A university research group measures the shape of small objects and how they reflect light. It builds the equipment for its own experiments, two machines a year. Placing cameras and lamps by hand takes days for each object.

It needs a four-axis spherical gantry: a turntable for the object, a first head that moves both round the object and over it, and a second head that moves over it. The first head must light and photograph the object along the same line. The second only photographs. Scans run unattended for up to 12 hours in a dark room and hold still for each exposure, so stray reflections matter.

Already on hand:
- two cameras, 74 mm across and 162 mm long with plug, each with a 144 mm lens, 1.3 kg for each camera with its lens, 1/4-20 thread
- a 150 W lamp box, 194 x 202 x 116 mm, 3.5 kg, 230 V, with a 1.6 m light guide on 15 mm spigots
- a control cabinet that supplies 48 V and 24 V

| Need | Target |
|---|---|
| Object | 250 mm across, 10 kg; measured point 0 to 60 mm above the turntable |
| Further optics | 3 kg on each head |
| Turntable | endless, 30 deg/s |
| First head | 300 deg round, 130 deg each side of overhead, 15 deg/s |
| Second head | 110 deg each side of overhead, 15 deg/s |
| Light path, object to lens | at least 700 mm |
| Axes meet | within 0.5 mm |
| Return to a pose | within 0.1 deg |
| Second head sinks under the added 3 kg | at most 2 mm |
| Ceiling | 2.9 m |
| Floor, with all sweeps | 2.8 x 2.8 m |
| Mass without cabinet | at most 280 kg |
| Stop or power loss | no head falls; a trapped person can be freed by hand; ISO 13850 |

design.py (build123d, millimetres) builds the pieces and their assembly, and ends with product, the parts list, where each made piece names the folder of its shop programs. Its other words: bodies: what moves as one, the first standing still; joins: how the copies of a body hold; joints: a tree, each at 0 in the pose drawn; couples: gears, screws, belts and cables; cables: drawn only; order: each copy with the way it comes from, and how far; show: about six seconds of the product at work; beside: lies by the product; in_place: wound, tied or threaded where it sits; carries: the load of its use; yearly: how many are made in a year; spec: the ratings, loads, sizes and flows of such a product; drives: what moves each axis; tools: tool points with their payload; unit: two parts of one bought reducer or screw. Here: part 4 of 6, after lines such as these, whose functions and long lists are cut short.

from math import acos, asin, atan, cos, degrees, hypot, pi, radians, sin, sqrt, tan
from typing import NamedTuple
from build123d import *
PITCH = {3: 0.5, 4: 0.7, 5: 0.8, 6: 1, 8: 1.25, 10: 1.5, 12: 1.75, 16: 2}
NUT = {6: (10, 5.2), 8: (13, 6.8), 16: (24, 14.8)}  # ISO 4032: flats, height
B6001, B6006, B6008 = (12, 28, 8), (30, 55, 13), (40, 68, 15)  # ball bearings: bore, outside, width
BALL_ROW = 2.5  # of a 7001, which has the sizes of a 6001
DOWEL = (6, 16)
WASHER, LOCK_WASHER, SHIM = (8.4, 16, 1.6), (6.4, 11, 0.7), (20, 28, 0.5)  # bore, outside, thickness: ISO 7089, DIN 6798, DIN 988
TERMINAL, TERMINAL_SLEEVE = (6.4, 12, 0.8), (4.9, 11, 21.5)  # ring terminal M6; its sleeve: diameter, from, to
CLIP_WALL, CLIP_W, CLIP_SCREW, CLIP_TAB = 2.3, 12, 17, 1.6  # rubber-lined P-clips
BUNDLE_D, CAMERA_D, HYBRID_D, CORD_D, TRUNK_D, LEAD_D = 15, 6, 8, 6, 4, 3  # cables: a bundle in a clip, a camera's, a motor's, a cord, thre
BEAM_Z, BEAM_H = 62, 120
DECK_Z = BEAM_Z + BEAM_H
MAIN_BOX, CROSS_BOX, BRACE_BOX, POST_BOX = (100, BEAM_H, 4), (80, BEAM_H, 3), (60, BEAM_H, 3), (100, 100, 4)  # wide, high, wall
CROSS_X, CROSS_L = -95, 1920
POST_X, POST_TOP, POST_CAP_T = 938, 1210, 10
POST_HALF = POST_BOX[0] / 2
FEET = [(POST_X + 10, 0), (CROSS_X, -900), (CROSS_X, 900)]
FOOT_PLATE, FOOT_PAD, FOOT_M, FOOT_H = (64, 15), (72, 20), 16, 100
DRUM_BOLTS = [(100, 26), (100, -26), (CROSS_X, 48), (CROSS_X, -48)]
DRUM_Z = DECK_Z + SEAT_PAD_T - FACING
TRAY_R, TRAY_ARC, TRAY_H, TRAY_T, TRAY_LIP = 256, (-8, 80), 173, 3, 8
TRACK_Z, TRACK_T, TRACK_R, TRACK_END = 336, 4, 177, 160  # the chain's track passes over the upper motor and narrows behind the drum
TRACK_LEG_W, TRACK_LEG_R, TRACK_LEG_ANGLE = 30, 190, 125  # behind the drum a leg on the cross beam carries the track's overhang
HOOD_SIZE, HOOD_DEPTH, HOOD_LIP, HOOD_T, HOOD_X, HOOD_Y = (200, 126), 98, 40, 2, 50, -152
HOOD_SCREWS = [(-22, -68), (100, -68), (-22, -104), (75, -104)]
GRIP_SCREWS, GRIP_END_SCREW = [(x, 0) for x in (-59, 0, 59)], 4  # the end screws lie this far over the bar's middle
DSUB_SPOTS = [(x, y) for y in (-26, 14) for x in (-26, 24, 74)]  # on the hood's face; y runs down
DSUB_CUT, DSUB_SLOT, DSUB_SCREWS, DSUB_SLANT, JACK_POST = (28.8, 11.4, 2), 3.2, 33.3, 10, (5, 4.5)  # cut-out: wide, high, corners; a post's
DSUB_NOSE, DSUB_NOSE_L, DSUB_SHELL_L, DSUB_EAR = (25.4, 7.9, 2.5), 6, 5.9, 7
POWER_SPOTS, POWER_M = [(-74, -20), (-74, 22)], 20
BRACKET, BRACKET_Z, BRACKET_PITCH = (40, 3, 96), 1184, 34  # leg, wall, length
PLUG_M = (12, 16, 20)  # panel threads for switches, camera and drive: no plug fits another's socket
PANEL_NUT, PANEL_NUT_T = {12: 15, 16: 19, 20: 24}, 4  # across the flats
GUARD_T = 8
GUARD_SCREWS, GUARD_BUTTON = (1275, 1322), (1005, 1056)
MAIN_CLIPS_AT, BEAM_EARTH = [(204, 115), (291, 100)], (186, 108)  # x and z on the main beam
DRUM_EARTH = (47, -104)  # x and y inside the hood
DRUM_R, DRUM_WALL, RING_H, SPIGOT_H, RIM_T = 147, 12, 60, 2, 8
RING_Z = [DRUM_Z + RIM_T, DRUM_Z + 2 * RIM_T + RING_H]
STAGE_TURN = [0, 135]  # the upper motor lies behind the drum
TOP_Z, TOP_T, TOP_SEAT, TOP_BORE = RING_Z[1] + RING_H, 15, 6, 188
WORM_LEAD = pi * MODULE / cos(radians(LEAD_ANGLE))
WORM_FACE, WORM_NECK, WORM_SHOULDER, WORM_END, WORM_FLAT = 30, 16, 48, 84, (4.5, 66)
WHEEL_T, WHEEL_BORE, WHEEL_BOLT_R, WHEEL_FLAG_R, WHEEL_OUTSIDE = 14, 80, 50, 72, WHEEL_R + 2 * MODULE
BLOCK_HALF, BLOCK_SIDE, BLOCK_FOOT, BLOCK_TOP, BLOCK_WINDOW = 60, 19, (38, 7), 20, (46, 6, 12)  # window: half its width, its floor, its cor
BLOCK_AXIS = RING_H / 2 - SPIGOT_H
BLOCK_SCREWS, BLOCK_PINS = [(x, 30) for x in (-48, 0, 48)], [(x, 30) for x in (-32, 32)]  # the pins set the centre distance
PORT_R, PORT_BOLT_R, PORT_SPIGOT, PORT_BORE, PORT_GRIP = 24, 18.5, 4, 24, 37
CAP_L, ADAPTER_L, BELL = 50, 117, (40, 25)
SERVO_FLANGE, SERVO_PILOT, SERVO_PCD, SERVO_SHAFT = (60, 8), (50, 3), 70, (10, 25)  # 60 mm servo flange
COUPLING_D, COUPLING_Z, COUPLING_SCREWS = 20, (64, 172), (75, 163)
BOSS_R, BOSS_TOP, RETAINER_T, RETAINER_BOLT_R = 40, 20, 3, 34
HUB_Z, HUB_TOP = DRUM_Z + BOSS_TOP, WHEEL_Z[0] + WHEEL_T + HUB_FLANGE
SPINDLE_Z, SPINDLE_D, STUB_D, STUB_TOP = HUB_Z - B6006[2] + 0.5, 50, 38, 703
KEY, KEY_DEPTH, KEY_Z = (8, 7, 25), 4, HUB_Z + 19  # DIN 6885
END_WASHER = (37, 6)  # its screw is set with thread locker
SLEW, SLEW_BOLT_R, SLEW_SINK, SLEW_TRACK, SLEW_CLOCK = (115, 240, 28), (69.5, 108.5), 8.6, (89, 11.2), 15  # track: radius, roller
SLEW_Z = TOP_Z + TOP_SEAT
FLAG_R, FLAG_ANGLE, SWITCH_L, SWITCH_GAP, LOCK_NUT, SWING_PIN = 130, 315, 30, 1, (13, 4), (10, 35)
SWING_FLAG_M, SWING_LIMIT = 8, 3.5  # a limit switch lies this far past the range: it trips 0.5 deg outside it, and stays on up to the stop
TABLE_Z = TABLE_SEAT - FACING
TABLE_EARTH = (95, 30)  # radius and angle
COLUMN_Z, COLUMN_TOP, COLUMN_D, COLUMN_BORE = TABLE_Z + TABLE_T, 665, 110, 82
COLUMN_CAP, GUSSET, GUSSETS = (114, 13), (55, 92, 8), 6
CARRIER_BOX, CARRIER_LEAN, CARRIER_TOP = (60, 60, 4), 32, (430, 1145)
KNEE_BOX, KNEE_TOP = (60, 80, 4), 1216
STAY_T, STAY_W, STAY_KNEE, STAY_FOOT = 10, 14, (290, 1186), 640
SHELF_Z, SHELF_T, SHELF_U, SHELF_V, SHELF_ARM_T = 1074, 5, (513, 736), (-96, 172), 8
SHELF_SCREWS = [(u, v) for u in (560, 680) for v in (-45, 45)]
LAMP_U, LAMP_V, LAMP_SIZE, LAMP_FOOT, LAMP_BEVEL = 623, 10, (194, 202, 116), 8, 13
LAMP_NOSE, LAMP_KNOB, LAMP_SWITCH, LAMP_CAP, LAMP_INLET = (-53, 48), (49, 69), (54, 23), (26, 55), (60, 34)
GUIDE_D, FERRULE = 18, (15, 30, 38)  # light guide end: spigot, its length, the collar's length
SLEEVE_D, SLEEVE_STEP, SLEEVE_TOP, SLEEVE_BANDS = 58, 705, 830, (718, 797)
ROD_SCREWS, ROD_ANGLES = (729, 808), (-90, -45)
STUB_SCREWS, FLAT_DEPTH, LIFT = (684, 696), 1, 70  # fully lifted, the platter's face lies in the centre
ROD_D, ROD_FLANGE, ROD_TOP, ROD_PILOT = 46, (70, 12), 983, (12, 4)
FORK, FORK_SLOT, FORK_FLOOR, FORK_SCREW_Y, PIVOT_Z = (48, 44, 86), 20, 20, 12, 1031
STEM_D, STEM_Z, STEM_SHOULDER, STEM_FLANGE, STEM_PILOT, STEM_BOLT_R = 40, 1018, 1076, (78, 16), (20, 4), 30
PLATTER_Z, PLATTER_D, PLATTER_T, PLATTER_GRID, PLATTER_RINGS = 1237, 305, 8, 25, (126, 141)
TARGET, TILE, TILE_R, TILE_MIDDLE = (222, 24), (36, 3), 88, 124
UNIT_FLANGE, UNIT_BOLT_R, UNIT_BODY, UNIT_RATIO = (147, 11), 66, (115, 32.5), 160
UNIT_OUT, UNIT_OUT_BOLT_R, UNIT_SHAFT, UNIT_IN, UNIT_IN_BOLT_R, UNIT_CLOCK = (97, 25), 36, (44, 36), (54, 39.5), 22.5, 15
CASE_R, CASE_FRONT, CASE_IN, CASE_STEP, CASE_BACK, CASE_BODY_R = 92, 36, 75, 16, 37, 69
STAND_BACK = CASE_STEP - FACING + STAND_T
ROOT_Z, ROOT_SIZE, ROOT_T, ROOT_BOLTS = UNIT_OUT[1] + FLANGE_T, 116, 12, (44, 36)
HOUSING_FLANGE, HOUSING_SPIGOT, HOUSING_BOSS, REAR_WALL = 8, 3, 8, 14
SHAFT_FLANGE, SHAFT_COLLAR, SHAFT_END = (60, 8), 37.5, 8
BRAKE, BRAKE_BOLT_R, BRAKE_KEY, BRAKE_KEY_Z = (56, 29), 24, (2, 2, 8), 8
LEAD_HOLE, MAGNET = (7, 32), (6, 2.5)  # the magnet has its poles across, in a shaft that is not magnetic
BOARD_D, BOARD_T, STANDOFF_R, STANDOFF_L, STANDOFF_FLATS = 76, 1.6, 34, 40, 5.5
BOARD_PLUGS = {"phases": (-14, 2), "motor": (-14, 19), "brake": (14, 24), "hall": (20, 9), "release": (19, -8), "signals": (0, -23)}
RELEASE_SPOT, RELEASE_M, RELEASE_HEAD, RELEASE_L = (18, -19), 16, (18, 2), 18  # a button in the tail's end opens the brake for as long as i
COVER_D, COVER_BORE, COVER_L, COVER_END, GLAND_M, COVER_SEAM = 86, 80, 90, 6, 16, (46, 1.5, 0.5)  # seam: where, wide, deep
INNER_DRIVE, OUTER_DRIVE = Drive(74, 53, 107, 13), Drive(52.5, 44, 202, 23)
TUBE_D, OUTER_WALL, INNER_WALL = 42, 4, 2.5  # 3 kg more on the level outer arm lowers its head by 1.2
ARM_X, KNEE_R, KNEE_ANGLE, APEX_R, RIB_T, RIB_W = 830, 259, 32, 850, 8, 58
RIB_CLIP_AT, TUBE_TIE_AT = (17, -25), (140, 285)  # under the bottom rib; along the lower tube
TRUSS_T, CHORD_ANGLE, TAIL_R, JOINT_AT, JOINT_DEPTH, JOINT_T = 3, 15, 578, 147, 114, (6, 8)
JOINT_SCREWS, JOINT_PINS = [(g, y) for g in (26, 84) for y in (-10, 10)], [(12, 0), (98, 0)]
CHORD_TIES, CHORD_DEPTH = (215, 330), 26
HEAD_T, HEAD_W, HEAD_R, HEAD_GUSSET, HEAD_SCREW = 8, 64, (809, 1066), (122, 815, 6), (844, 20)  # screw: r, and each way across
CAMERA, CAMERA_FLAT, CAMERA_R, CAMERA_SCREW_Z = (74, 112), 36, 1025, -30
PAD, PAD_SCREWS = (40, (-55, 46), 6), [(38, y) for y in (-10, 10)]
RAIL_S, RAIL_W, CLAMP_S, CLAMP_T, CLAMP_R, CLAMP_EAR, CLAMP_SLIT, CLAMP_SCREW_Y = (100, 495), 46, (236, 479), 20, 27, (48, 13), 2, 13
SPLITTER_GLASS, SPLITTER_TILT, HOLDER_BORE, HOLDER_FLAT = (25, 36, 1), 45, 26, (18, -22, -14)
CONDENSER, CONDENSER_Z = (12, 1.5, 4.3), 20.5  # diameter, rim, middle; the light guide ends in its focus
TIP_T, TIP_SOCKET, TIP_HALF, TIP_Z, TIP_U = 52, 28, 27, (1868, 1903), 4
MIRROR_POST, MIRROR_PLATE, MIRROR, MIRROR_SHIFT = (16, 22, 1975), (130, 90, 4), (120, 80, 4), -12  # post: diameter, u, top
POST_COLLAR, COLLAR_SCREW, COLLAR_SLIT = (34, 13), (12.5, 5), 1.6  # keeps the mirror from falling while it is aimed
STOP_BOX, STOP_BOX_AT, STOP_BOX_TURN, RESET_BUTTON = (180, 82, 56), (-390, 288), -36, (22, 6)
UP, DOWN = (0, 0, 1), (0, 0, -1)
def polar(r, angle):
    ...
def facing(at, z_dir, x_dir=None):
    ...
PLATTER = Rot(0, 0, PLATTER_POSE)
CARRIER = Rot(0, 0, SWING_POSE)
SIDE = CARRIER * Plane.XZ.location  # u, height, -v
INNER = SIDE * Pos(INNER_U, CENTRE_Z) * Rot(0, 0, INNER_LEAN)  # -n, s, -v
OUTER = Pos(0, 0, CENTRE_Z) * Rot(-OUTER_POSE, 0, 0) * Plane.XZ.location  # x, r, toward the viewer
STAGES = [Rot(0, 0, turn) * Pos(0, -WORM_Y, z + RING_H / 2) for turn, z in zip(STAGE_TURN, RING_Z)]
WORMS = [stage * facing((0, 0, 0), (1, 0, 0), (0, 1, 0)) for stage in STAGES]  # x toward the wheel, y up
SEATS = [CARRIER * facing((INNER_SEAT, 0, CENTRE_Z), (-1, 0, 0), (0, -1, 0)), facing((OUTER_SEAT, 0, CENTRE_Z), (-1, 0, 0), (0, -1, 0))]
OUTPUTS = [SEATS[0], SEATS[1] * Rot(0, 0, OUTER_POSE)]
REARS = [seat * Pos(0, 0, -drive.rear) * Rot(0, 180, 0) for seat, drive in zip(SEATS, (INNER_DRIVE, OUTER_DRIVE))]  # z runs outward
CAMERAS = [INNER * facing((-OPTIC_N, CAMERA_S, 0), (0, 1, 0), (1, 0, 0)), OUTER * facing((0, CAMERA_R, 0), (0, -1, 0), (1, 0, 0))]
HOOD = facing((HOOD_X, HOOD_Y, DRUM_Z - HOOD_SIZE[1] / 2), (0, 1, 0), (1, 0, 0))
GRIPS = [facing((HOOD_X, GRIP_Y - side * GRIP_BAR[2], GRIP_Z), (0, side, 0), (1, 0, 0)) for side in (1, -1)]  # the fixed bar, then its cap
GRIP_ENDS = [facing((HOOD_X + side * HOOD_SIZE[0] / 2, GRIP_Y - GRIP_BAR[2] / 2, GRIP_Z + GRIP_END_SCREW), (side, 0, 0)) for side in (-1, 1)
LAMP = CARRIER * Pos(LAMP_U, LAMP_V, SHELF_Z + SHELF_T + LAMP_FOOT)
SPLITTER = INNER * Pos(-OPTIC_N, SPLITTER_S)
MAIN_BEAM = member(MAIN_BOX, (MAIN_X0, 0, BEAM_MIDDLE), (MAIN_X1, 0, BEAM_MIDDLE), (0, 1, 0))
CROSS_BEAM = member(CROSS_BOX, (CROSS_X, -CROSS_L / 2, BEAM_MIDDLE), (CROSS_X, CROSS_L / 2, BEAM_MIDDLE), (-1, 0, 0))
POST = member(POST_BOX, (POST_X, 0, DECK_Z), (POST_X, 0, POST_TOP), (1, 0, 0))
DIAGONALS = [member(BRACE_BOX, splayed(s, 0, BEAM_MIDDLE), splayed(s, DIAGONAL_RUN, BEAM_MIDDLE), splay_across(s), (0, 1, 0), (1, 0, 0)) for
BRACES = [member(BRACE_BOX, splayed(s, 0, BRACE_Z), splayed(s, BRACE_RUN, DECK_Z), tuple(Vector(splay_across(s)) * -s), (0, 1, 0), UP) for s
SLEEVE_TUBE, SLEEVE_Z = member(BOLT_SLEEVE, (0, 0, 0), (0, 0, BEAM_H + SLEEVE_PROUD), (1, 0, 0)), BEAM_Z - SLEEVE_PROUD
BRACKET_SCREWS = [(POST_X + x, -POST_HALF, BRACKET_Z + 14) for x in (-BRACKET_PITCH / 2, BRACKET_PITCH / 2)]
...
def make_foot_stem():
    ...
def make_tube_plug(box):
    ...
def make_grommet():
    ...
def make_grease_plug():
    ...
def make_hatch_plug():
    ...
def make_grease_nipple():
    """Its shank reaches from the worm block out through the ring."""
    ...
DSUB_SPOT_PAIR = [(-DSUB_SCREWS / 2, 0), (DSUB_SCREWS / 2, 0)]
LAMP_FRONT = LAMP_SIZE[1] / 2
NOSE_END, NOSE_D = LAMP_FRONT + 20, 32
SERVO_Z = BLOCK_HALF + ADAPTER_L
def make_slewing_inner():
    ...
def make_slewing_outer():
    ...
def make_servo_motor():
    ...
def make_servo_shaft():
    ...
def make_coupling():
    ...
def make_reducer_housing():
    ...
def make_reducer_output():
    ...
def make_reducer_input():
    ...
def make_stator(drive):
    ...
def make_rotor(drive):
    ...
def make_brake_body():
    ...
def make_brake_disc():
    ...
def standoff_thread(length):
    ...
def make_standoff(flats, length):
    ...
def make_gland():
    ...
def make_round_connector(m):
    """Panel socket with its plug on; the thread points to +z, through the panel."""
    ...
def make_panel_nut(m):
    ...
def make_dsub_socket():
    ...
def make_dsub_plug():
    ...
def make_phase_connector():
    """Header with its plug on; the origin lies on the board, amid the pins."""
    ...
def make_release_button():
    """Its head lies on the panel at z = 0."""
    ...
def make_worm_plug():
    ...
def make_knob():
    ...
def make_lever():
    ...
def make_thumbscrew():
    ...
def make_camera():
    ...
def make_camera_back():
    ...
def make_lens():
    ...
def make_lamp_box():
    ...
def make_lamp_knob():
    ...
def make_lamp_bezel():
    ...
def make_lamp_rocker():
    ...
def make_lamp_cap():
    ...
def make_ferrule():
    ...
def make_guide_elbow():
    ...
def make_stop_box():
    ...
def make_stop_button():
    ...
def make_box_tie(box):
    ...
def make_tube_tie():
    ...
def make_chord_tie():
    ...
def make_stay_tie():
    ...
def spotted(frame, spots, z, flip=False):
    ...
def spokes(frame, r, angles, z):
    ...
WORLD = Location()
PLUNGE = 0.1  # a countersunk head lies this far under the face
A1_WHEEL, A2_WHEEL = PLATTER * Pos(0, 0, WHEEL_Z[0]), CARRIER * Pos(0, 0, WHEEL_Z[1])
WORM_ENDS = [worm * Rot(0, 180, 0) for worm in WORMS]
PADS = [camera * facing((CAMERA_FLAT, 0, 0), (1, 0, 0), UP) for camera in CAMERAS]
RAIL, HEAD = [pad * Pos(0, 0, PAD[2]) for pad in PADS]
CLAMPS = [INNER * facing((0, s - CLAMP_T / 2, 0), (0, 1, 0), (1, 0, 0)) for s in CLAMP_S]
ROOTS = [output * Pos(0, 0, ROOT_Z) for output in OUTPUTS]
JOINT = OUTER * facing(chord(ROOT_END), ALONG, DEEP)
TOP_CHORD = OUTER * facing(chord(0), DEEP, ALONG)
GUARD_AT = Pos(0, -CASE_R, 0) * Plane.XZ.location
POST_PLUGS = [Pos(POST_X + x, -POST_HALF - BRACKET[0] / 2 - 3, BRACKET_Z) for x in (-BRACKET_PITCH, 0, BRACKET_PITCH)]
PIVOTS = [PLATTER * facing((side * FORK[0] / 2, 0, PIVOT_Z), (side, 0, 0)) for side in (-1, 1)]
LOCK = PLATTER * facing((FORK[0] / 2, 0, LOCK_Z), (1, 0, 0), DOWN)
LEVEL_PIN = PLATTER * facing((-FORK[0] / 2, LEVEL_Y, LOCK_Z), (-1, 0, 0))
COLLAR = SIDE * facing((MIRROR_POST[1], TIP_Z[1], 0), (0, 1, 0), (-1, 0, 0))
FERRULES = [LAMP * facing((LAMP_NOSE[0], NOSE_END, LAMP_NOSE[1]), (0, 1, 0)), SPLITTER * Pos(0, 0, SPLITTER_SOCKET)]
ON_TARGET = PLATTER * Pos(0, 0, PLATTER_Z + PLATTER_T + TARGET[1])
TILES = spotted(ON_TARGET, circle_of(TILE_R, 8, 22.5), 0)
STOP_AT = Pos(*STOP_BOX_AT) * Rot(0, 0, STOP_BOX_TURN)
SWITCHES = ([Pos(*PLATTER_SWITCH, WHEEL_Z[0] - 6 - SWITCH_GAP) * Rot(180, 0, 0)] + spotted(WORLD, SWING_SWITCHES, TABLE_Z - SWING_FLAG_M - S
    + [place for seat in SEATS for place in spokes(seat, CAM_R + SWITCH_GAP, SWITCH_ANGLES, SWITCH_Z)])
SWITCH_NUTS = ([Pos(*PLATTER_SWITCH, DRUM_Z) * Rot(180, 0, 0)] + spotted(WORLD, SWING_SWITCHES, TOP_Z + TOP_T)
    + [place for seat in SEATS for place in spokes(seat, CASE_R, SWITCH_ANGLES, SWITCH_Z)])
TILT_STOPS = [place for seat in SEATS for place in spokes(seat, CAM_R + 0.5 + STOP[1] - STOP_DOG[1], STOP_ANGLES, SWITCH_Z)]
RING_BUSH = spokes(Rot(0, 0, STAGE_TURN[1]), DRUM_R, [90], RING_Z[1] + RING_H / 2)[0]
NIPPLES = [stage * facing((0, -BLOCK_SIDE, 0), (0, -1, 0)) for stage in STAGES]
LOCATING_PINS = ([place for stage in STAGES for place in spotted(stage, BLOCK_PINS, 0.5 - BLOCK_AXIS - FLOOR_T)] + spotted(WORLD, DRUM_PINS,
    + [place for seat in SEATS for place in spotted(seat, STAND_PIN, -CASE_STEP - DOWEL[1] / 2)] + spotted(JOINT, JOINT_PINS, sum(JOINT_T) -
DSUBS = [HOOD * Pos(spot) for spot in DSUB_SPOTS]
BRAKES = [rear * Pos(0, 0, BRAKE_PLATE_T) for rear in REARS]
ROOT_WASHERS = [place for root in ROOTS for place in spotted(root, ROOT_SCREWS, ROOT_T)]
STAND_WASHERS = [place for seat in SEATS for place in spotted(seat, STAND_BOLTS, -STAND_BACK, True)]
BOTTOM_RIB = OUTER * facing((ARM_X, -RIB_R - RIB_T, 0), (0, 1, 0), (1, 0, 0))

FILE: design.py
CLIPS = {
    "Cable clip": [MAIN_CLIPS[0], DIAGONAL_CLIP, POST_CLIP] + [CARRIER * CARRIER_BEAM.place * clip for clip in BEAM_CLIPS],
    "Guide clip": [SEATS[0] * HUB_CLIP],
    "Lead clip": [SEATS[1] * HUB_CLIP, CROSS_CLIPS[1], BOTTOM_RIB * RIB_CLIP],
    "Motor clip": [MAIN_CLIPS[1], CROSS_CLIPS[0], SEATS[1] * HOUSING_CLIP] + [Pos(0, 0, TOP_Z) * clip for clip in DRUM_CLIPS],
}
CLIP_BORES = {"Cable clip": BUNDLE_D, "Guide clip": GUIDE_D, "Lead clip": CAMERA_D, "Motor clip": HYBRID_D}
CLIP_PLACES = {f"{name}-{k + 1}": place for name, places in CLIPS.items() for k, place in enumerate(places)}
EARTHS = [facing((*DRUM_EARTH, DRUM_Z - HOOD_T), DOWN, (-1, 0, 0)), CARRIER * Rot(0, 0, TABLE_EARTH[1]) * Pos(TABLE_EARTH[0], 0, COLUMN_Z),
    facing((BEAM_EARTH[0], -MAIN_BOX[0] / 2, BEAM_EARTH[1]), (0, -1, 0), DOWN)]
POST_TIES = [Pos(POST_X, 0, z) for z in (370, 1030)]
BEAM_TIE_AT, STAY_TIE_AT = (75, 230), (330, STAY_KNEE[1] - STAY_W / 2)
BEAM_TIES = [CARRIER * CARRIER_BEAM.place * Pos(0, 0, z) * Rot(0, 0, 90) * Rot(0, 180 * k, 0) for k, z in enumerate(BEAM_TIE_AT)]
TUBE_TIES = [OUTER * LOWER_TUBE.place * Pos(0, 0, z) for z in TUBE_TIE_AT] + [OUTER * UPPER_TUBE.place * Pos(0, 0, 300)]
TRUSS_TIES = [OUTER * facing(chord(along), ALONG, -DEEP) for along in CHORD_TIES]


def lamp_front(at, y=0):
    return LAMP * facing((at[0], LAMP_FRONT + y, at[1]), (0, 1, 0), (-1, 0, 0))


def each(frames, spots, z, flip=False):
    return [place for frame in frames for place in spotted(frame, spots, z, flip)]


CAP, SUNK, BUTTON, GRUB = "ISO4762", "ISO10642", "ISO7380", "ISO4026"
SCREWS = {  # standard, thread, length, places; all in the drives and on what moves are set with thread locker
    "Drum bolt": (CAP, 8, 150, spotted(WORLD, DRUM_BOLTS, DRUM_Z + FLOOR_T)),
    "Tie bolt": (CAP, 6, 150, spotted(WORLD, TIE_SPOTS, TOP_Z + TOP_T)),
    "Hood screw": (CAP, 5, 10, spotted(WORLD, HOOD_SCREWS, DRUM_Z - HOOD_T, True)),
    "Grip end screw": (BUTTON, 5, 10, GRIP_ENDS),
    "Grip screw": (CAP, 4, 20, spotted(GRIPS[1], GRIP_SCREWS, 0, True)),
    "Plug screw": (CAP, 3, 10, each(DSUBS, DSUB_SPOT_PAIR, -JACK_POST[1] - DSUB_EAR, True)),
    "Bracket screw": (CAP, 4, 8, [facing((x, y - BRACKET[1], z), (0, -1, 0)) for x, y, z in BRACKET_SCREWS]),
    "Guard screw": (CAP, 5, 14, spotted(GUARD_AT, [(GUARD_X, z) for z in GUARD_SCREWS], GUARD_T)),
    "Guard button": (BUTTON, 8, 8, spotted(GUARD_AT, [GUARD_BUTTON], GUARD_T)),
    "Clip screw": (CAP, 4, 6, each(CLIP_PLACES.values(), [(CLIP_SCREW, 0)], CLIP_TAB)),
    "Chain screw": (BUTTON, 4, 10, [place for k in (0, 1) for place in spotted(Rot(0, 0, END_ANGLES[k]), END_SPOTS[k], RUN_Z + LINK_CHEEK)]),
    "Earth screw": (CAP, 6, 12, each(EARTHS, [(0, 0)], LOCK_WASHER[2] + TERMINAL[2])),
    "Retainer screw": (CAP, 4, 10, spotted(WORLD, RETAINER_BOLTS, HUB_Z + RETAINER_T)),
    "Block screw": (CAP, 6, 16, each(STAGES, BLOCK_SCREWS, BLOCK_FOOT[1] - BLOCK_AXIS)),
    "Adapter screw": (CAP, 4, 45, each(WORMS, PORT_BOLTS, BLOCK_HALF + PORT_GRIP)),
    "Worm cap screw": (CAP, 4, 45, each(WORM_ENDS, PORT_BOLTS, BLOCK_HALF + PORT_GRIP)),
    "Motor screw": (CAP, 4, 16, each(WORMS, SERVO_BOLTS, SERVO_Z + SERVO_FLANGE[1])),
    "Coupling screw": (GRUB, 4, 5, [place for worm in WORMS for z in COUPLING_SCREWS for place in spokes(worm, WORM_FLAT[0] + 5, [90], z)]),
    "Wheel screw": (CAP, 6, 25, each([A1_WHEEL, A2_WHEEL], WHEEL_BOLTS, 0, True)),
    "Flag screw": (CAP, 6, 10, spotted(A1_WHEEL, [(WHEEL_FLAG_R, 0)], 0, True)),
    "Swing flag": (CAP, SWING_FLAG_M, 12, spotted(CARRIER, [polar(FLAG_R, FLAG_ANGLE)], TABLE_Z, True)),
    "Spindle screw": (SUNK, 8, 20, spotted(WORLD, [(0, 0)], HUB_Z - B6006[2] - END_WASHER[1] + 0.04, True)),
    "Slewing screw": (CAP, 8, 30, spotted(WORLD, SLEW_OUTER_BOLTS, SLEW_Z + SLEW[2] - SLEW_SINK)),
    "Table screw": (CAP, 8, 30, spotted(CARRIER, SLEW_INNER_BOLTS, COLUMN_Z)),
    "Column screw": (CAP, 5, 16, spotted(CARRIER, COLUMN_BOLTS, COLUMN_TOP + COLUMN_CAP[1] - 5)),
    "Shelf screw": (CAP, 6, 12, spotted(CARRIER, SHELF_SCREWS, SHELF_Z + SHELF_T)),
    "Lamp screw": (CAP, 4, 12, spotted(CARRIER, LAMP_SCREWS, SHELF_Z, True)),
    "Stub screw": (GRUB, 6, 10, [place for z in STUB_SCREWS for place in spokes(PLATTER, STUB_FLAT[0] + 10, [0], z)]),
    "Rod screw": (GRUB, 6, 8, [place for z in ROD_SCREWS for place in spokes(PLATTER, ROD_FLAT[0] + 8, ROD_ANGLES, z)]),
    "Fork screw": (CAP, 6, 25, spotted(PLATTER, FORK_SCREWS, ROD_TOP + FORK_FLOOR - 7)),
    "Platter screw": (SUNK, 5, 20, spotted(PLATTER, STEM_BOLTS, PLATTER_Z + PLATTER_T - PLUNGE)),
    "Stand screw": (CAP, 8, 30, each(STAND_WASHERS, [(0, 0)], WASHER[2])),
    "Reducer screw": (CAP, 5, 20, each(SEATS, UNIT_BOLTS, UNIT_FLANGE[1])),
    "Shaft screw": (CAP, 4, 12, each(SEATS, UNIT_IN_BOLTS, -UNIT_IN[1] - SHAFT_FLANGE[1], True)),
    "Housing screw": (CAP, 5, 16, each(SEATS, HOUSING_BOLTS, -CASE_BACK - HOUSING_FLANGE, True)),
    "Brake screw": (CAP, 3, 40, each(BRAKES, BRAKE_BOLTS, BRAKE[1])),
    "Board screw": (CAP, 3, 6, each(REARS, STANDOFFS, STANDOFF_L + BOARD_T)),
    "Cover screw": (BUTTON, 3, 8, [place for rear in REARS for place in spokes(rear, COVER_D / 2, COVER_ANGLES, -HOUSING_BOSS / 2)]),
    "Output screw": (CAP, 5, 12, each(OUTPUTS, UNIT_OUT_BOLTS, ROOT_Z - 6)),
    "Root screw": (CAP, 8, 25, each(ROOT_WASHERS, [(0, 0)], WASHER[2])),
    "Truss screw": (CAP, 5, 14, spotted(JOINT, JOINT_SCREWS, 0, True)),
    "Pad screw": (CAP, 4, 14, each([RAIL, HEAD], PAD_SCREWS, HEAD_T)),
    "Head screw": (CAP, 4, 8, spotted(HEAD, HEAD_SCREWS, HEAD_T)),
    "Rail screw": (SUNK, 5, 16, spotted(RAIL, CLAMP_SPOTS, PLUNGE, True)),
    "Splitter screw": (CAP, 5, 16, spotted(RAIL, SPLITTER_SPOTS, HEAD_T)),
    "Holder screw": (GRUB, 4, 6, spokes(SPLITTER, HOLDER_FLAT[0] + 6, [180], HOLDER_SCREW_Z)),
    "Clamp screw": (CAP, 6, 25, [clamp * facing((CLAMP_BOLT_X, CLAMP_EAR[1], CLAMP_T / 2), (0, 1, 0)) for clamp in CLAMPS]),
    "Tip bolt": (CAP, 6, 60, spotted(INNER, [(0, TIP_BOLT_S)], TIP_T / 2)),
    "Tip screw": (GRUB, 5, 6, [INNER * facing((TUBE_D / 2 + 6, TIP_BOLT_S, 0), (1, 0, 0))]),
    "Post screw": (GRUB, 5, 10, [SIDE * facing((TIP_U, TIP_SET_Z, 0), (-1, 0, 0))]),
    "Collar screw": (CAP, 5, 14, [COLLAR * facing((*COLLAR_SCREW, POST_COLLAR[1] / 2), (0, 1, 0))]),
    "Mirror screw": (SUNK, 4, 12, spotted(SIDE * MIRROR_FRAME, [(POST_SPOT, 0)], MIRROR[2] + 0.12, True)),
}


def at(places, piece):
    return [place * piece for place in places]


def screws(name):
    return at(SCREWS[name][3], make_screw(*SCREWS[name][:3]))


def clips(name):
    return at(CLIPS[name], make_clip(CLIP_BORES[name]))


if __name__ == "__main__":
    DRIVES = (INNER_DRIVE, OUTER_DRIVE)
    STACKS = [seat * Pos(0, 0, stack_back(drive)) for seat, drive in zip(SEATS, DRIVES)]
    WORM_BEARINGS = [worm * Pos(0, 0, z) for worm in WORMS for z in (WORM_SHOULDER, -WORM_SHOULDER - B6001[2])]
    ROTOR_BEARINGS = [rear * Pos(0, 0, -B6001[2] - BEARING_PLAY) for rear in REARS]
    TRUSS_SIDES = [OUTER * Pos(0, 0, z) for z in (TUBE_D / 2, -TUBE_D / 2 - TRUSS_T)]
    assembly = Compound(children=[
        CROSS_BEAM.place * make_cross_beam(),  # Cross beam-1
        MAIN_BEAM.place * make_main_beam(),  # Main beam-1
        *at(spotted(WORLD, DRUM_BOLTS, SLEEVE_Z), make_bolt_sleeve()),  # Bolt sleeve
        Pos(0, 0, DECK_Z) * make_main_pad(),  # Main pad-1
        Pos(0, 0, DECK_Z) * make_cross_pad(),  # Cross pad-1
        *at([d.place for d in DIAGONALS], make_floor_diagonal()),  # Floor diagonal
        POST.place * make_post(),  # Post-1
        BRACES[0].place * make_front_brace(),  # Front brace-1
        BRACES[1].place * make_rear_brace(),  # Rear brace-1
        *at(spotted(WORLD, FEET, BEAM_Z - FOOT_PLATE[1]), make_foot_plate()),  # Foot plate
        Pos(POST_X, 0, POST_TOP) * make_post_cap(),  # Post cap-1
        SEATS[1] * Pos(0, 0, -STAND_BACK) * make_post_stand(),  # Post stand-1
        Pos(0, 0, DECK_Z) * make_tray_floor(),  # Tray floor-1
        Pos(0, 0, TRAY_Z) * Rot(0, 0, TRAY_ARC[0]) * make_tray_wall(),  # Tray wall-1
        Rot(0, 0, TRACK_LEG_ANGLE) * Pos(TRACK_LEG_R, 0, DECK_Z) * Plane.YZ.location * make_track_leg(),  # Track leg-1
        Pos(0, 0, TRACK_Z) * make_chain_track(),  # Chain track-1
        Pos(0, 0, RUN_Z) * Rot(0, 0, FUNNEL_END) * make_chain_guide(),  # Chain guide-1
        Pos(0, 0, RUN_Z) * make_chain_run(0),  # Chain fixed run-1
        Pos(0, 0, RUN_Z) * make_chain_run(1),  # Chain moving run-1
        *at(spotted(WORLD, FEET, 0), make_foot()),  # Foot pad
        *at(spotted(WORLD, FEET, 0), make_foot_stem()),  # Foot stem
        *at(spotted(WORLD, FEET, BEAM_Z - FOOT_PLATE[1] - NUT[FOOT_M][1]), make_nut(FOOT_M)),  # Foot nut
        MAIN_BEAM.place * Pos(0, 0, MAIN_BEAM.length) * make_tube_plug(MAIN_BOX),  # Main beam plug-1
        *at([CROSS_BEAM.place * Rot(180, 0, 0), CROSS_BEAM.place * Pos(0, 0, CROSS_L)], make_tube_plug(CROSS_BOX)),  # Cross beam plug
        HOOD * make_connector_hood(),  # Connector hood-1
        GRIPS[0] * make_grip_bar(),  # Grip bar-1
        GRIPS[1] * make_grip_cap(),  # Grip cap-1
        *at(spotted(HOOD, DSUB_SPOTS, HOOD_T), make_dsub_socket()),  # Signal socket
        *at(each(DSUBS, DSUB_SPOT_PAIR, 0, True), make_standoff(*JACK_POST)),  # Jack post
        *at(spotted(HOOD, DSUB_SPOTS, -JACK_POST[1]), make_dsub_plug()),  # Signal plug
        HOOD * Pos(POWER_SPOTS[0]) * make_round_connector(POWER_M),  # Power connector-1
        HOOD * Pos(POWER_SPOTS[1]) * make_round_connector(POWER_M),  # Tilt connector-1
        *at(spotted(HOOD, POWER_SPOTS, HOOD_T) + [POST_PLUGS[2] * Pos(0, 0, BRACKET[1])], make_panel_nut(POWER_M)),  # Power connector nut
        facing((POST_X, -POST_HALF, BRACKET_Z), (-1, 0, 0), (0, -1, 0)) * make_plug_bracket(),  # Plug bracket-1
        POST_PLUGS[0] * make_round_connector(PLUG_M[0]),  # Switch connector-1
        POST_PLUGS[1] * make_round_connector(PLUG_M[1]),  # Post connector-1
        POST_PLUGS[2] * make_round_connector(PLUG_M[2]),  # Drive connector-1
        POST_PLUGS[0] * Pos(0, 0, BRACKET[1]) * make_panel_nut(PLUG_M[0]),  # Switch connector nut-1
        POST_PLUGS[1] * Pos(0, 0, BRACKET[1]) * make_panel_nut(PLUG_M[1]),  # Post connector nut-1
        GUARD_AT * make_cable_guard(),  # Cable guard-1
        *at(POST_TIES, make_box_tie(POST_BOX)),  # Post tie
        *clips("Cable clip"),  # Cable clip
        *clips("Guide clip"),  # Guide clip
        *clips("Lead clip"),  # Lead clip
        *clips("Motor clip"),  # Motor clip
        *at(EARTHS, make_washer(LOCK_WASHER)),  # Earth washer
        *at(each(EARTHS, [(0, 0)], LOCK_WASHER[2]), make_terminal()),  # Earth terminal

        Pos(0, 0, DRUM_Z) * make_base_plate(),  # Base plate-1
        *at(spotted(WORLD, DRUM_BOLTS, SLEEVE_Z - WASHER[2]), make_washer(WASHER)),  # Drum washer
        *at(spotted(WORLD, DRUM_BOLTS, SLEEVE_Z - WASHER[2] - NUT[8][1]), make_nut(8)),  # Drum nut
        *at([Rot(0, 0, turn) * Pos(0, 0, z) for turn, z in zip(STAGE_TURN, RING_Z)], make_drum_ring()),  # Drum ring
        spokes(WORLD, DRUM_R, [90], RING_Z[0] + RING_H / 2)[0] * make_grease_plug(),  # Grease plug-1
        RING_BUSH * make_grommet(),  # Lead grommet-1
        Pos(0, 0, RING_Z[0] + RING_H) * make_middle_plate(),  # Middle plate-1
        Pos(0, 0, TOP_Z) * make_top_plate(),  # Top plate-1
        *at(STAGES, make_worm_block()),  # Worm block
        *at(LOCATING_PINS, make_pin(*DOWEL)),  # Locating pin
        *at(NIPPLES, make_grease_nipple()),  # Grease nipple
        *at(WORMS, make_worm()),  # Worm
        *at(WORM_BEARINGS, make_bearing_inner(B6001, BALL_ROW)),  # Worm bearing inner
        *at(WORM_BEARINGS, make_bearing_outer(B6001, BALL_ROW)),  # Worm bearing outer
        *at(each(WORM_ENDS, [(0, 0)], BLOCK_HALF - PORT_SPIGOT), make_washer((SHIM[0], SHIM[1] - 0.1, SHIM[2]))),  # Worm shim
        *at(each(WORM_ENDS, [(0, 0)], BLOCK_HALF), make_worm_cap()),  # Worm cap
        *at(each(WORM_ENDS, [(0, 0)], BLOCK_HALF + CAP_L), make_worm_plug()),  # Worm plug
        *at(each(WORMS, [(0, 0)], BLOCK_HALF), make_motor_adapter()),  # Motor adapter
        *at(WORMS, make_coupling()),  # Coupling
        *at(each(WORMS, [(0, 0)], SERVO_Z), make_servo_motor()),  # Servo motor
        *at(each(WORMS, [(0, 0)], SERVO_Z), make_servo_shaft()),  # Servo shaft
        *at([A1_WHEEL, A2_WHEEL], make_worm_wheel()),  # Worm wheel
        Pos(0, 0, HUB_Z - B6006[2]) * make_bearing_inner(B6006),  # Foot bearing inner-1
        Pos(0, 0, HUB_Z - B6006[2]) * make_bearing_outer(B6006),  # Foot bearing outer-1
        Pos(0, 0, HUB_Z) * make_bearing_retainer(),  # Bearing retainer-1
        PLATTER * Pos(0, 0, SPINDLE_Z) * make_spindle(),  # Spindle-1
        PLATTER * Pos(B6006[0] / 2 - KEY_DEPTH, 0, KEY_Z) * make_key(KEY),  # Spindle key-1
        PLATTER * Pos(0, 0, HUB_Z) * make_spindle_hub(),  # Spindle hub-1

        Pos(0, 0, HUB_Z - B6006[2]) * Rot(180, 0, 0) * make_end_washer(),  # End washer-1
        Pos(0, 0, SLEW_Z) * Rot(0, 0, SLEW_CLOCK) * make_slewing_outer(),  # Slewing bearing outer-1
        CARRIER * Pos(0, 0, SLEW_Z) * Rot(0, 0, SLEW_CLOCK) * make_slewing_inner(),  # Slewing bearing inner-1
        CARRIER * Pos(0, 0, SWING_HUB_Z) * make_swing_hub(),  # Swing hub-1
        *at(SWITCHES, make_rod(8, 0, SWITCH_L)),  # Switch
        *at(SWITCH_NUTS, make_nut(8, *LOCK_NUT)),  # Switch nut
        Pos(*SWING_STOP, TABLE_Z - 1 - SWING_PIN[1]) * make_pin(*SWING_PIN),  # Swing stop-1

        CARRIER * Pos(0, 0, TABLE_Z) * make_table(),  # Table-1
        CARRIER * Pos(0, 0, RUN_Z) * make_table_skirt(),  # Table skirt-1
        Pos(0, 0, TRACK_Z) * Rot(0, 0, END_ANGLES[1]) * make_chain_ledge(),  # Chain ledge-1
        CARRIER * Pos(*HATCH, COLUMN_Z) * make_hatch_plug(),  # Hatch plug-1
        CARRIER * Pos(0, 0, COLUMN_Z) * make_column(),  # Column-1
        *at([CARRIER * Rot(0, 0, 360 * k / GUSSETS) * Plane.XZ.location * Pos(COLUMN_D / 2, COLUMN_Z, -GUSSET[2] / 2) for k in range(GUSSETS)], make_column_gusset()),  # Column gusset
        CARRIER * CARRIER_BEAM.place * make_carrier_beam(),  # Carrier beam-1
        CARRIER * CARRIER_KNEE.place * make_carrier_knee(),  # Carrier knee-1
        CARRIER * Pos(KNEE_U, 0, KNEE_TOP) * make_tube_plug(KNEE_BOX),  # Knee plug-1
        SEATS[0] * Pos(0, 0, -STAND_BACK) * make_carrier_stand(),  # Carrier stand-1
        SIDE * Pos(0, 0, -STAY_T / 2) * make_stay(),  # Stay-1
        CARRIER * Pos(0, 0, SHELF_Z - SHELF_ARM_T) * make_shelf_arm(),  # Shelf arm-1
        CARRIER * Pos(0, 0, SHELF_Z) * make_shelf(),  # Shelf-1
        *at(BEAM_TIES, make_box_tie(CARRIER_BOX)),  # Beam tie
        CARRIER * facing((STAY_TIE_AT[0], 0, STAY_TIE_AT[1]), (1, 0, 0), (0, 1, 0)) * make_stay_tie(),  # Stay tie-1
        Pos(0, 0, TOP_BEARING_Z) * make_bearing_inner(B6008),  # Top bearing inner-1
        Pos(0, 0, TOP_BEARING_Z) * make_bearing_outer(B6008),  # Top bearing outer-1
        CARRIER * Pos(0, 0, COLUMN_TOP) * make_column_cap(),  # Column cap-1
        LAMP * make_lamp_box(),  # Lamp box-1
        lamp_front(LAMP_KNOB) * make_lamp_knob(),  # Lamp knob-1
        lamp_front(LAMP_SWITCH) * make_lamp_bezel(),  # Lamp switch-1
        lamp_front(LAMP_SWITCH, 3) * make_lamp_rocker(),  # Lamp rocker-1
        LAMP * Pos(*LAMP_CAP, LAMP_SIZE[2]) * make_lamp_cap(),  # Lamp cap-1
        FERRULES[0] * make_ferrule(),  # Light guide end-1
        FERRULES[1] * make_guide_elbow(),  # Light guide elbow-1
        *at([LAMP * Pos(LAMP_NOSE[0], NOSE_END - 8, LAMP_NOSE[1] + FERRULE[0] / 2 + 19.98), SPLITTER * facing((-FERRULE[0] / 2 - 19.98, 0, THUMB_Z), (-1, 0, 0))], make_thumbscrew()),  # Thumbscrew

        PLATTER * Pos(0, 0, COLUMN_TOP) * make_pedestal_sleeve(),  # Pedestal sleeve-1
        PLATTER * Pos(0, 0, SLEEVE_STEP) * make_pedestal_rod(),  # Pedestal rod-1
        PLATTER * Pos(0, 0, ROD_TOP) * make_knuckle_fork(),  # Knuckle fork-1
        PLATTER * Pos(0, 0, STEM_Z) * make_platter_stem(),  # Platter stem-1
        PLATTER * facing((0, 0, PIVOT_Z), (1, 0, 0)) * make_knuckle_stud(),  # Knuckle stud-1
        *at(PIVOTS, make_knob()),  # Knuckle knob
        LEVEL_PIN * make_shoulder_screw(),  # Knuckle screw-1
        LOCK * make_washer(WASHER),  # Lever washer-1
        LOCK * Pos(0, 0, WASHER[2]) * make_lever(),  # Knuckle lever-1
        PLATTER * Pos(0, 0, PLATTER_Z) * make_platter(),  # Platter-1
        ON_TARGET * make_target(),  # Target-1
        ON_TARGET * make_puck(TILE_MIDDLE, TILE[1]),  # White tile-1
        *at(TILES[2::5], make_puck(*TILE)),  # Red tile
        *at(TILES[1::2][:2], make_puck(*TILE)),  # Blue tile
        *at(TILES[0::4], make_puck(*TILE)),  # Cream tile
        *at(TILES[5:7], make_puck(*TILE)),  # Green tile

        *at(SEATS, make_gear_case()),  # Gear case
        *at(STAND_WASHERS, make_washer(WASHER)),  # Stand washer
        *at(SEATS, make_reducer_housing()),  # Reducer housing
        *at([output * Rot(0, 0, UNIT_CLOCK) for output in OUTPUTS], make_reducer_output()),  # Reducer output
        *at(SEATS, make_reducer_input()),  # Reducer input
        SEATS[0] * make_inner_rotor_shaft(),  # Inner rotor shaft-1
        SEATS[1] * make_outer_rotor_shaft(),  # Outer rotor shaft-1
        *at([seat * Pos(0, 0, hub_front(drive)) for seat, drive in zip(SEATS, DRIVES)], make_rotor_hub()),  # Rotor hub
        STACKS[0] * make_rotor(INNER_DRIVE),  # Inner rotor-1
        STACKS[1] * make_rotor(OUTER_DRIVE),  # Outer rotor-1
        STACKS[0] * make_stator(INNER_DRIVE),  # Inner stator-1
        STACKS[1] * make_stator(OUTER_DRIVE),  # Outer stator-1
        SEATS[0] * make_inner_motor_housing(),  # Inner motor housing-1
        SEATS[1] * make_outer_motor_housing(),  # Outer motor housing-1
        *at(ROTOR_BEARINGS, make_bearing_inner(B6001)),  # Shaft bearing inner
        *at(ROTOR_BEARINGS, make_bearing_outer(B6001)),  # Shaft bearing outer
        *at([seat * Pos(BRAKE_KEY_FLOOR, 0, -drive.rear - BRAKE_KEY_Z) for seat, drive in zip(SEATS, DRIVES)], make_key(BRAKE_KEY)),  # Brake key
        *at(REARS, make_brake_plate()),  # Brake plate
        *at(BRAKES, make_brake_body()),  # Brake body
        *at(BRAKES, make_brake_disc()),  # Brake disc
        *at(each(REARS, [(0, 0)], SHAFT_TIP - MAGNET[1]), make_puck(*MAGNET)),  # Encoder magnet
        *at(each(REARS, STANDOFFS, 0), make_standoff(STANDOFF_FLATS, STANDOFF_L)),  # Standoff
        *at(each(REARS, [(0, 0)], STANDOFF_L), make_encoder_board()),  # Encoder board
        *at(each(REARS, [BOARD_PLUGS["phases"], BOARD_PLUGS["motor"]], STANDOFF_L + BOARD_T), make_phase_connector()),  # Phase connector
        *at(REARS, make_tail_cover()),  # Tail cover
        *at(each(REARS, [(0, 0)], COVER_TOP), make_gland()),  # Gland
        *at(each(REARS, [RELEASE_SPOT], COVER_TOP), make_release_button()),  # Release button
        *at(each(REARS, [RELEASE_SPOT], COVER_TOP - COVER_END - PANEL_NUT_T), make_panel_nut(RELEASE_M)),  # Release button nut
        OUTPUTS[0] * make_output_flange(),  # Output flange-1
        OUTPUTS[1] * make_outer_flange(),  # Outer flange-1
        *at(each(ROOTS, DOWELS, -DOWEL[1] / 2), make_pin(*DOWEL)),  # Dowel
        *at(TILT_STOPS, make_tilt_stop()),  # Tilt stop
        ROOTS[0] * make_root_disc(),  # Root disc-1
        ROOTS[1] * make_root_plate(),  # Root plate-1
        *at(ROOT_WASHERS, make_washer(WASHER)),  # Root washer

        BOTTOM_RIB * make_bottom_rib(),  # Bottom rib-1
        OUTER * facing((ARM_X, RIB_R, 0), (0, 1, 0), (1, 0, 0)) * make_top_rib(),  # Top rib-1
        OUTER * LOWER_TUBE.place * make_lower_tube(),  # Lower tube-1
        OUTER * UPPER_TUBE.place * make_upper_tube(),  # Upper tube-1
        *at(TRUSS_SIDES, make_root_truss_side()),  # Root truss side
        TOP_CHORD * make_root_top_strip(),  # Root top strip-1
        JOINT * make_root_truss_flange(),  # Root truss flange-1
        JOINT * Pos(0, 0, JOINT_T[0]) * make_tip_truss_flange(),  # Tip truss flange-1
        *at(TRUSS_SIDES, make_tip_truss_side()),  # Tip truss side
        TOP_CHORD * Pos(TIP_START, 0) * make_tip_top_strip(),  # Tip top strip-1
        OUTER * facing(keel_at(TIP_START) + KEEL * STRIP_GAP, (KEEL.Y, -KEEL.X, 0), KEEL) * make_tip_bottom_strip(),  # Tip bottom strip-1
        HEAD * make_head_plate(),  # Head plate-1
        OUTER * Pos(0, 0, -HEAD_GUSSET[2] / 2) * make_head_gusset(),  # Head gusset-1
        *at(TUBE_TIES, make_tube_tie()),  # Tube tie
        *at(TRUSS_TIES, make_chord_tie()),  # Chord tie
        *at(PADS, make_camera_pad()),  # Camera pad
        *at(CAMERAS, make_camera()),  # Camera
        *at(CAMERAS, make_camera_back()),  # Camera back
        *at(CAMERAS, make_lens()),  # Lens
        *at(each([RAIL, HEAD], [(CAMERA_SCREW_Z, 0)], HEAD_T), make_tripod_screw()),  # Tripod screw

        INNER * INNER_TUBE.place * make_inner_tube(),  # Inner tube-1
        INNER * Pos(0, 0, -TRUSS_T / 2) * make_guide_fin(),  # Guide fin-1
        RAIL * make_rail(),  # Rail-1
        *at(CLAMPS, make_rail_clamp()),  # Rail clamp
        SPLITTER * make_splitter_block(),  # Splitter block-1
        SPLITTER * make_splitter_holder(),  # Splitter holder-1
        SPLITTER * GLASS_BACK * make_glass(*SPLITTER_GLASS),  # Splitter plate-1
        SPLITTER * Pos(0, 0, CONDENSER_Z) * Rot(180, 0, 0) * make_condenser(),  # Condenser-1
        INNER * make_tip_block(),  # Tip block-1
        INNER * Pos(0, TIP_BOLT_S, -TIP_T / 2 - NUT[6][1]) * make_nut(6),  # Tip nut-1
        SIDE * POST_ROD.place * make_mirror_post(),  # Mirror post-1
        COLLAR * make_post_collar(),  # Post collar-1
        SIDE * MIRROR_FRAME * Pos(0, 0, MIRROR[2]) * make_mirror_plate(),  # Mirror plate-1
        SIDE * MIRROR_FRAME * Pos(MIRROR_SHIFT, 0) * make_glass(*MIRROR),  # Mirror-1

        STOP_AT * make_stop_box(),  # Stop box-1
        STOP_AT * Pos(12, 0, STOP_BOX[2]) * make_stop_button(),  # Stop button-1
        STOP_AT * Pos(-30, 0, STOP_BOX[2]) * make_puck(*RESET_BUTTON),  # Reset button-1

        *screws("Drum bolt"),  # Drum bolt
        *screws("Tie bolt"),  # Tie bolt
        *screws("Hood screw"),  # Hood screw
        *screws("Grip end screw"),  # Grip end screw
        *screws("Grip screw"),  # Grip screw
        *screws("Plug screw"),  # Plug screw
        *screws("Bracket screw"),  # Bracket screw
        *screws("Guard screw"),  # Guard screw
        *screws("Guard button"),  # Guard button
        *screws("Clip screw"),  # Clip screw
        *screws("Chain screw"),  # Chain screw
        *screws("Earth screw"),  # Earth screw
        *screws("Retainer screw"),  # Retainer screw
        *screws("Block screw"),  # Block screw
        *screws("Adapter screw"),  # Adapter screw
        *screws("Worm cap screw"),  # Worm cap screw
        *screws("Motor screw"),  # Motor screw
        *screws("Coupling screw"),  # Coupling screw
        *screws("Wheel screw"),  # Wheel screw
        *screws("Flag screw"),  # Flag screw
        *screws("Swing flag"),  # Swing flag
        *screws("Spindle screw"),  # Spindle screw
        *screws("Slewing screw"),  # Slewing screw
        *screws("Table screw"),  # Table screw
        *screws("Column screw"),  # Column screw
        *screws("Shelf screw"),  # Shelf screw
        *screws("Lamp screw"),  # Lamp screw
        *screws("Stub screw"),  # Stub screw
        *screws("Rod screw"),  # Rod screw
        *screws("Fork screw"),  # Fork screw
        *screws("Platter screw"),  # Platter screw
        *screws("Stand screw"),  # Stand screw
        *screws("Reducer screw"),  # Reducer screw
        *screws("Shaft screw"),  # Shaft screw
        *screws("Housing screw"),  # Housing screw
        *screws("Brake screw"),  # Brake screw
        *screws("Board screw"),  # Board screw
        *screws("Cover screw"),  # Cover screw
        *screws("Output screw"),  # Output screw
        *screws("Root screw"),  # Root screw
        *screws("Truss screw"),  # Truss screw
        *screws("Pad screw"),  # Pad screw
        *screws("Head screw"),  # Head screw
        *screws("Rail screw"),  # Rail screw
        *screws("Splitter screw"),  # Splitter screw
        *screws("Holder screw"),  # Holder screw
        *screws("Clamp screw"),  # Clamp screw
        *screws("Tip bolt"),  # Tip bolt
        *screws("Tip screw"),  # Tip screw
        *screws("Post screw"),  # Post screw
        *screws("Collar screw"),  # Collar screw
        *screws("Mirror screw"),  # Mirror screw
    ])


# ================================================================ product
def some(name, first=1, count=1):
    return [f"{name}-{k}" for k in range(first, first + count)]


def share(name, k, of=2):
    """The copies of a screw that belong to the k-th of several like places."""
    count = len(SCREWS[name][3]) // of
    return some(name, k * count + 1, count)


def every(name):
    return share(name, 0, 1)


def ones(*names, k=0):
    return [f"{name}-{k + 1}" for name in names]


def point(frame, *xyz):
    return list((frame * Pos(*xyz)).position)


def way(frame, *xyz):
    return list(Vector(point(frame, *xyz)) - frame.position)


def female(drillings):
    return [{"male": False, "d": h.d, "pitch": h.pitch, "from": list(h.at), "to": list(Vector(h.at) + Vector(h.along) * h.depth)} for h in drillings]


def male(d, pitch, z0, z1):
    return [{"male": True, "d": d, "pitch": pitch, "from": [0, 0, z0], "to": [0, 0, z1]}]


def made(material, finish, *names):
    return {name: {"folder": name.lower().replace(" ", "_"), "material": material, "finish": finish} for name in names}


def bought(what, material, finish, grams, **more):
    return {"bought": what, "material": material, "finish": finish, "grams": grams, **more}


def connector(size, m, grams):
    return bought(f"circular connector {size}, socket with keyed plug", "brass", "nickel", grams, threads=male(m, 1, 0, 12))


def standoff_threads(length):
    return female(standoff_thread(length)) + male(3, PITCH[3], 0, -6)


def put(copies, toward=UP, travel=150, **more):
    return {"put": [copies] if isinstance(copies, str) else copies, "from": list(toward), "travel": travel, **more}


def group(name, *steps):
    return {"group": name, "steps": [{"put": steps[0] if isinstance(steps[0], list) else [steps[0]]}, *steps[1:]]}


def drive_in(copies, travel=None):
    """Screws go in along their own axes; those that point the same way go in one step."""
    steps = {}
    for copy in [copies] if isinstance(copies, str) else copies:
        name, _, k = copy.rpartition("-")
        toward = tuple(round(v, 6) for v in way(SCREWS[name][3][int(k) - 1], *UP))
        steps.setdefault(toward, put([], toward, travel or SCREWS[name][2] + 10))["put"].append(copy)
    return list(steps.values())


def slide_in(name, places, first, travel=45):
    return [put(f"{name}-{first + k}", way(place, *UP), travel) for k, place in enumerate(places)]


def with_screws(*clip_copies):
    return [*clip_copies, *(f"Clip screw-{list(CLIP_PLACES).index(clip) + 1}" for clip in clip_copies)]


def clips_on(*clip_copies):
    return [put(copy, way(CLIP_PLACES[clip], *UP), 30) for clip in clip_copies for copy in with_screws(clip)]


def switches_in(first, count):
    """Switches, screwed in to their gap, and their lock nuts."""
    return slide_in("Switch", SWITCHES[first - 1 :][:count], first) + slide_in("Switch nut", SWITCH_NUTS[first - 1 :][:count], first, 30)


def cable(d, finish, *points):
    """Each point is (body, frame, x, y, z), with a way in that frame where the cable must run so."""
    spots = [Vector(point(p[1], *p[2:5])) for p in points]
    legs = [Vector()] + [(b - a).normalized() for a, b in zip(spots, spots[1:])] + [Vector()]
    ways = [Vector(way(p[1], *p[5])) if len(p) > 5 else legs[k] + legs[k + 1] for k, p in enumerate(points)]
    return {"d": d, "finish": finish, "through": [[p[0], list(spot), list(w.normalized())] for p, spot, w in zip(points, spots, ways)]}


def run(body, frame, *points):
    return [(body, frame, *p) for p in points]


STEEL, ALU, PAINT, ANODISED, BLACKENED = "mild steel S235", "aluminium 6061-T6", "#2b2b2d paint", "#232325 anodised aluminium", "blackened steel"
ARM_PAINT, BLACK = "#55554f paint", "black plastic"
REDUCER = "strain wave reducer, hollow unit 32, 160 to 1, 137 N m, bore 36"
SERVO = "servo motor 48 V 190 W, 0.9 N m, 60 mm flange, with encoder"
INNER_MOTOR = "frameless torque motor 85 x 13, bore 51, 48 V, 1.4 N m, with Hall sensors"
OUTER_MOTOR = "frameless torque motor 85 x 23, bore 51, 48 V, 2.4 N m, with Hall sensors"
WORM_BEARING, CHAIN = "sealed angular contact ball bearing 7001, 12 x 28 x 8", "energy chain 18 x 25 for circular motion, radius 39, stopped at a reverse radius of 160, 37 links, with tie-wrap end links"
BRAKE_UNIT, SLEWING = "spring-applied brake 1 N m, 24 V 9 W, bore 8, 56 x 29", "bolted crossed roller bearing 115 x 240 x 28, static 135 kN"
LAMP_UNIT, CAMERA_UNIT = "fibre-optic illuminator 230 V, 150 W halogen, with fan and fuse", "CCD camera 24 V 8 W"
TARGET_UNIT, STOP_UNIT, FOOT_UNIT = "colour calibration target 222", "emergency stop station, 40 mm head, 2 NC, with reset button", "levelling foot M16, base 72"
SIDES, FLANGES = ("Inner", "Outer"), ones("Output flange", "Outer flange")
FRAME_WELDS = ([("Main beam-1", other) for other in ones("Cross beam", "Post", "Foot plate", "Tray floor")]
    + [("Cross beam-1", foot) for foot in some("Foot plate", 2, 2)]
    + [(diagonal, beam) for diagonal in some("Floor diagonal", 1, 2) for beam in ones("Main beam", "Cross beam")]
    + [("Front brace-1", "Floor diagonal-1"), ("Rear brace-1", "Floor diagonal-2")]
    + [("Post-1", other) for other in ones("Front brace", "Rear brace", "Post cap")] + [("Post cap-1", "Post stand-1")]
    + [("Tray wall-1", other) for other in ones("Tray floor", "Chain track")] + [("Chain guide-1", "Chain track-1")]
    + [("Track leg-1", other) for other in ones("Cross beam", "Chain track")]
    + [("Main pad-1", "Main beam-1"), ("Cross pad-1", "Cross beam-1")]
    + list(zip(some("Bolt sleeve", 1, 4), 2 * ["Main beam-1"] + 2 * ["Cross beam-1"])))
CARRIER_WELDS = ([("Column-1", other) for other in ones("Table", "Carrier beam")] + [("Table skirt-1", other) for other in ones("Table", "Chain ledge")]
    + [(gusset, other) for gusset in some("Column gusset", 1, GUSSETS) for other in ones("Table", "Column")]
    + [("Carrier knee-1", other) for other in ones("Carrier beam", "Carrier stand", "Shelf arm")] + [("Carrier stand-1", "Shelf arm-1"), ("Stay-1", "Carrier beam-1")])
ARM_WELDS = ([(rib, other) for rib in ones("Top rib", "Bottom rib") for other in ("Root plate-1", "Lower tube-1")]
    + [("Lower tube-1", "Upper tube-1"), ("Upper tube-1", "Root top strip-1")]
    + [(side, other) for side in some("Root truss side", 1, 2) for other in ones("Upper tube", "Root top strip", "Root truss flange")]
    + [(side, other) for side in some("Tip truss side", 1, 2) for other in ones("Tip top strip", "Tip bottom strip", "Tip truss flange", "Head plate")]
    + [("Head gusset-1", "Head plate-1"), ("Head gusset-1", "Tip bottom strip-1"), ("Inner tube-1", "Root disc-1"), ("Inner tube-1", "Guide fin-1")])
TILE_COPIES = ["White tile-1"] + [copy for colour in ("Red", "Blue", "Cream", "Green") for copy in some(f"{colour} tile", 1, 2)]
LAMP_COPIES = ones("Lamp box", "Lamp knob", "Lamp switch", "Lamp rocker", "Lamp cap")
STOP_COPIES = ones("Stop box", "Stop button", "Reset button")
DRUM_CLIP_COPIES = some("Motor clip", 4, len(DRUM_CLIPS))
PIN_SEATS = 2 * ["Base plate-1"] + 2 * ["Middle plate-1"] + 2 * ["Base plate-1"] + some("Gear case", 1, 2) + 2 * ["Root truss flange-1"]


def worm_body(k):
    return ones("Worm", "Coupling", "Servo shaft", k=k) + some("Worm bearing inner", 2 * k + 1, 2) + share("Coupling screw", k)


def rotor_body(k):
    return (ones("Reducer input", "Rotor hub", "Shaft bearing inner", "Brake key", "Brake disc", "Encoder magnet", k=k)
        + ones(f"{SIDES[k]} rotor shaft", f"{SIDES[k]} rotor") + share("Shaft screw", k))


def drive_body(k):
    return (ones("Gear case", "Reducer housing", "Shaft bearing outer", "Brake plate", "Brake body", "Encoder board", "Tail cover", "Gland", k=k)
        + ones("Release button", "Release button nut", k=k) + some("Phase connector", 2 * k + 1, 2)
        + ones(f"{SIDES[k]} stator", f"{SIDES[k]} motor housing") + [f"Locating pin-{7 + k}"]
        + some("Standoff", 3 * k + 1, 3) + some("Switch", 3 * k + 5, 3) + some("Switch nut", 3 * k + 5, 3) + some("Tilt stop", 2 * k + 1, 2)
        + some("Stand washer", 6 * k + 1, 6)
        + [copy for name in ("Stand screw", "Reducer screw", "Housing screw", "Brake screw", "Board screw", "Cover screw") for copy in share(name, k)])


def arm_body(k):
    return (ones("Reducer output", "Camera pad", "Camera", "Camera back", "Lens", "Tripod screw", k=k) + [FLANGES[k]] + some("Dowel", 2 * k + 1, 2)
        + share("Output screw", k) + share("Pad screw", k) + share("Root screw", k) + some("Root washer", 4 * k + 1, 4))


def bearing(name, k):
    return ones(f"{name} bearing inner", f"{name} bearing outer", k=k)


def block_steps(k):
    return [put(some("Locating pin", 2 * k + 1, 2), UP, 20), put(f"Worm block-{k + 1}", UP, 60), *drive_in(share("Block screw", k))]


def stage_steps(k):
    """The worm is screwed into mesh through the ring's port, and can be changed the same way."""
    out, back, worm = way(WORMS[k], *UP), way(WORMS[k], *DOWN), f"worm {k + 1}"
    return [group(worm, f"Worm-{k + 1}", put(bearing("Worm", 2 * k), out, 50), put(f"Coupling-{k + 1}", out, 30), *drive_in(f"Coupling screw-{2 * k + 1}")),
        {"put": [f"@{worm}"], "path": [way(WORMS[k], 0, 0, 13 * WORM_LEAD), way(WORMS[k], 0, 0, 150)], "lead": WORM_LEAD, "at": point(WORMS[k], 0, 0, 0)},
        put(bearing("Worm", 2 * k + 1), back, 80), put(f"Motor adapter-{k + 1}", out), *drive_in(share("Adapter screw", k), 140),
        put(ones("Servo motor", "Servo shaft", k=k), out, 40), *drive_in(share("Motor screw", k)), *drive_in(f"Coupling screw-{2 * k + 2}", 45),
        put(f"Worm shim-{k + 1}", back, 80), put(f"Worm cap-{k + 1}", back, 80), *drive_in(share("Worm cap screw", k), 75),
        put(f"Worm plug-{k + 1}", back, 30), put(f"Grease nipple-{k + 1}", way(NIPPLES[k], *UP), 40)]


def drive_steps(k):
    front, back, side = way(SEATS[k], *UP), way(SEATS[k], *DOWN), SIDES[k]
    one = lambda name: f"{name}-{k + 1}"
    return [group(f"{side} case", one("Gear case"), put(f"Locating pin-{7 + k}", back, 20)), put(f"@{side} case", front, 60),
        put(some("Stand washer", 6 * k + 1, 6), back, 20), *drive_in(share("Stand screw", k)),
        put(ones("Reducer housing", "Reducer output", "Reducer input", k=k), front, 90), *drive_in(share("Reducer screw", k), 55),
        put(f"{side} rotor shaft-1", back, 30), *drive_in(share("Shaft screw", k)), put(one("Rotor hub"), back, 110), put(f"{side} rotor-1", back, 100),
        group(f"{side} motor", f"{side} motor housing-1", put(f"{side} stator-1", front, 170)), put(f"@{side} motor", back, 230),
        *drive_in(share("Housing screw", k), 80),
        put(bearing("Shaft", k), back, 60), put(one("Brake plate"), back, 60), put(one("Brake key"), way(SEATS[k], 1, 0, 0), 20),
        put(ones("Brake body", "Brake disc", k=k), back, 60), *drive_in(share("Brake screw", k)),
        group(f"{side} board", one("Encoder board"), put(some("Phase connector", 2 * k + 1, 2), back, 20)),
        put(one("Encoder magnet"), back, 10), put(some("Standoff", 3 * k + 1, 3), back, 20), put(f"@{side} board", back, 20), *drive_in(share("Board screw", k)),
        group(f"{side} cover", one("Tail cover"), put(one("Release button"), back, 30), put(one("Release button nut"), front, 100)),
        put(f"@{side} cover", back, 100), *drive_in(share("Cover screw", k)), put(one("Gland"), back, 20),
        group(f"{side} flange", FLANGES[k], put(some("Dowel", 2 * k + 1, 2), front, 20)),
        put(f"@{side} flange", front, 30), *drive_in(share("Output screw", k)),
        *switches_in(3 * k + 5, 3), *slide_in("Tilt stop", TILT_STOPS[2 * k :][:2], 2 * k + 1)]


def camera_steps(k):
    under = way(PADS[k], *DOWN)
    return [put(f"Camera pad-{k + 1}", under, 30), *drive_in(share("Pad screw", k)),
        group(f"camera {k + 1}", ones("Camera", "Camera back", k=k), put(f"Lens-{k + 1}", way(CAMERAS[k], *UP), 20)),
        put(f"@camera {k + 1}", under, 60), put(f"Tripod screw-{k + 1}", way(PADS[k], *UP), 30)]


FIXED, CARRIED, INNER_ARM, OUTER_ARM = "frame", "carrier", "inner arm", "outer arm"
SHEATH, GREY_SHEATH, DARK_SHEATH = "black rubber", "#a8a8a4 plastic", "#58585a plastic"
NORTH, WEST, SOUTH = (0, 1, 0), (-1, 0, 0), (0, -1, 0)
EARTH_SHEATH = "#9ab82a plastic"
BUNDLE = [polar(3.5, 180), polar(5.5, 0), polar(4.5, 58), polar(4.5, -58), polar(6, 112)]  # how the five cables over A2 lie in a clip
TRIO = [(3.6, 2.6), (-3.6, 2.6), (0, -3.4)]  # and the three to A4
LANES = [(-4, 12.5), (4, 17.5), (4, 11.5), (-4, 20.5), (4, 22)]  # the five in the chain: aside, and up
CABINET_WAY = [(-95, -235), (-273, -150), (-527, -46), (-872, 117)]  # the bundle on the floor
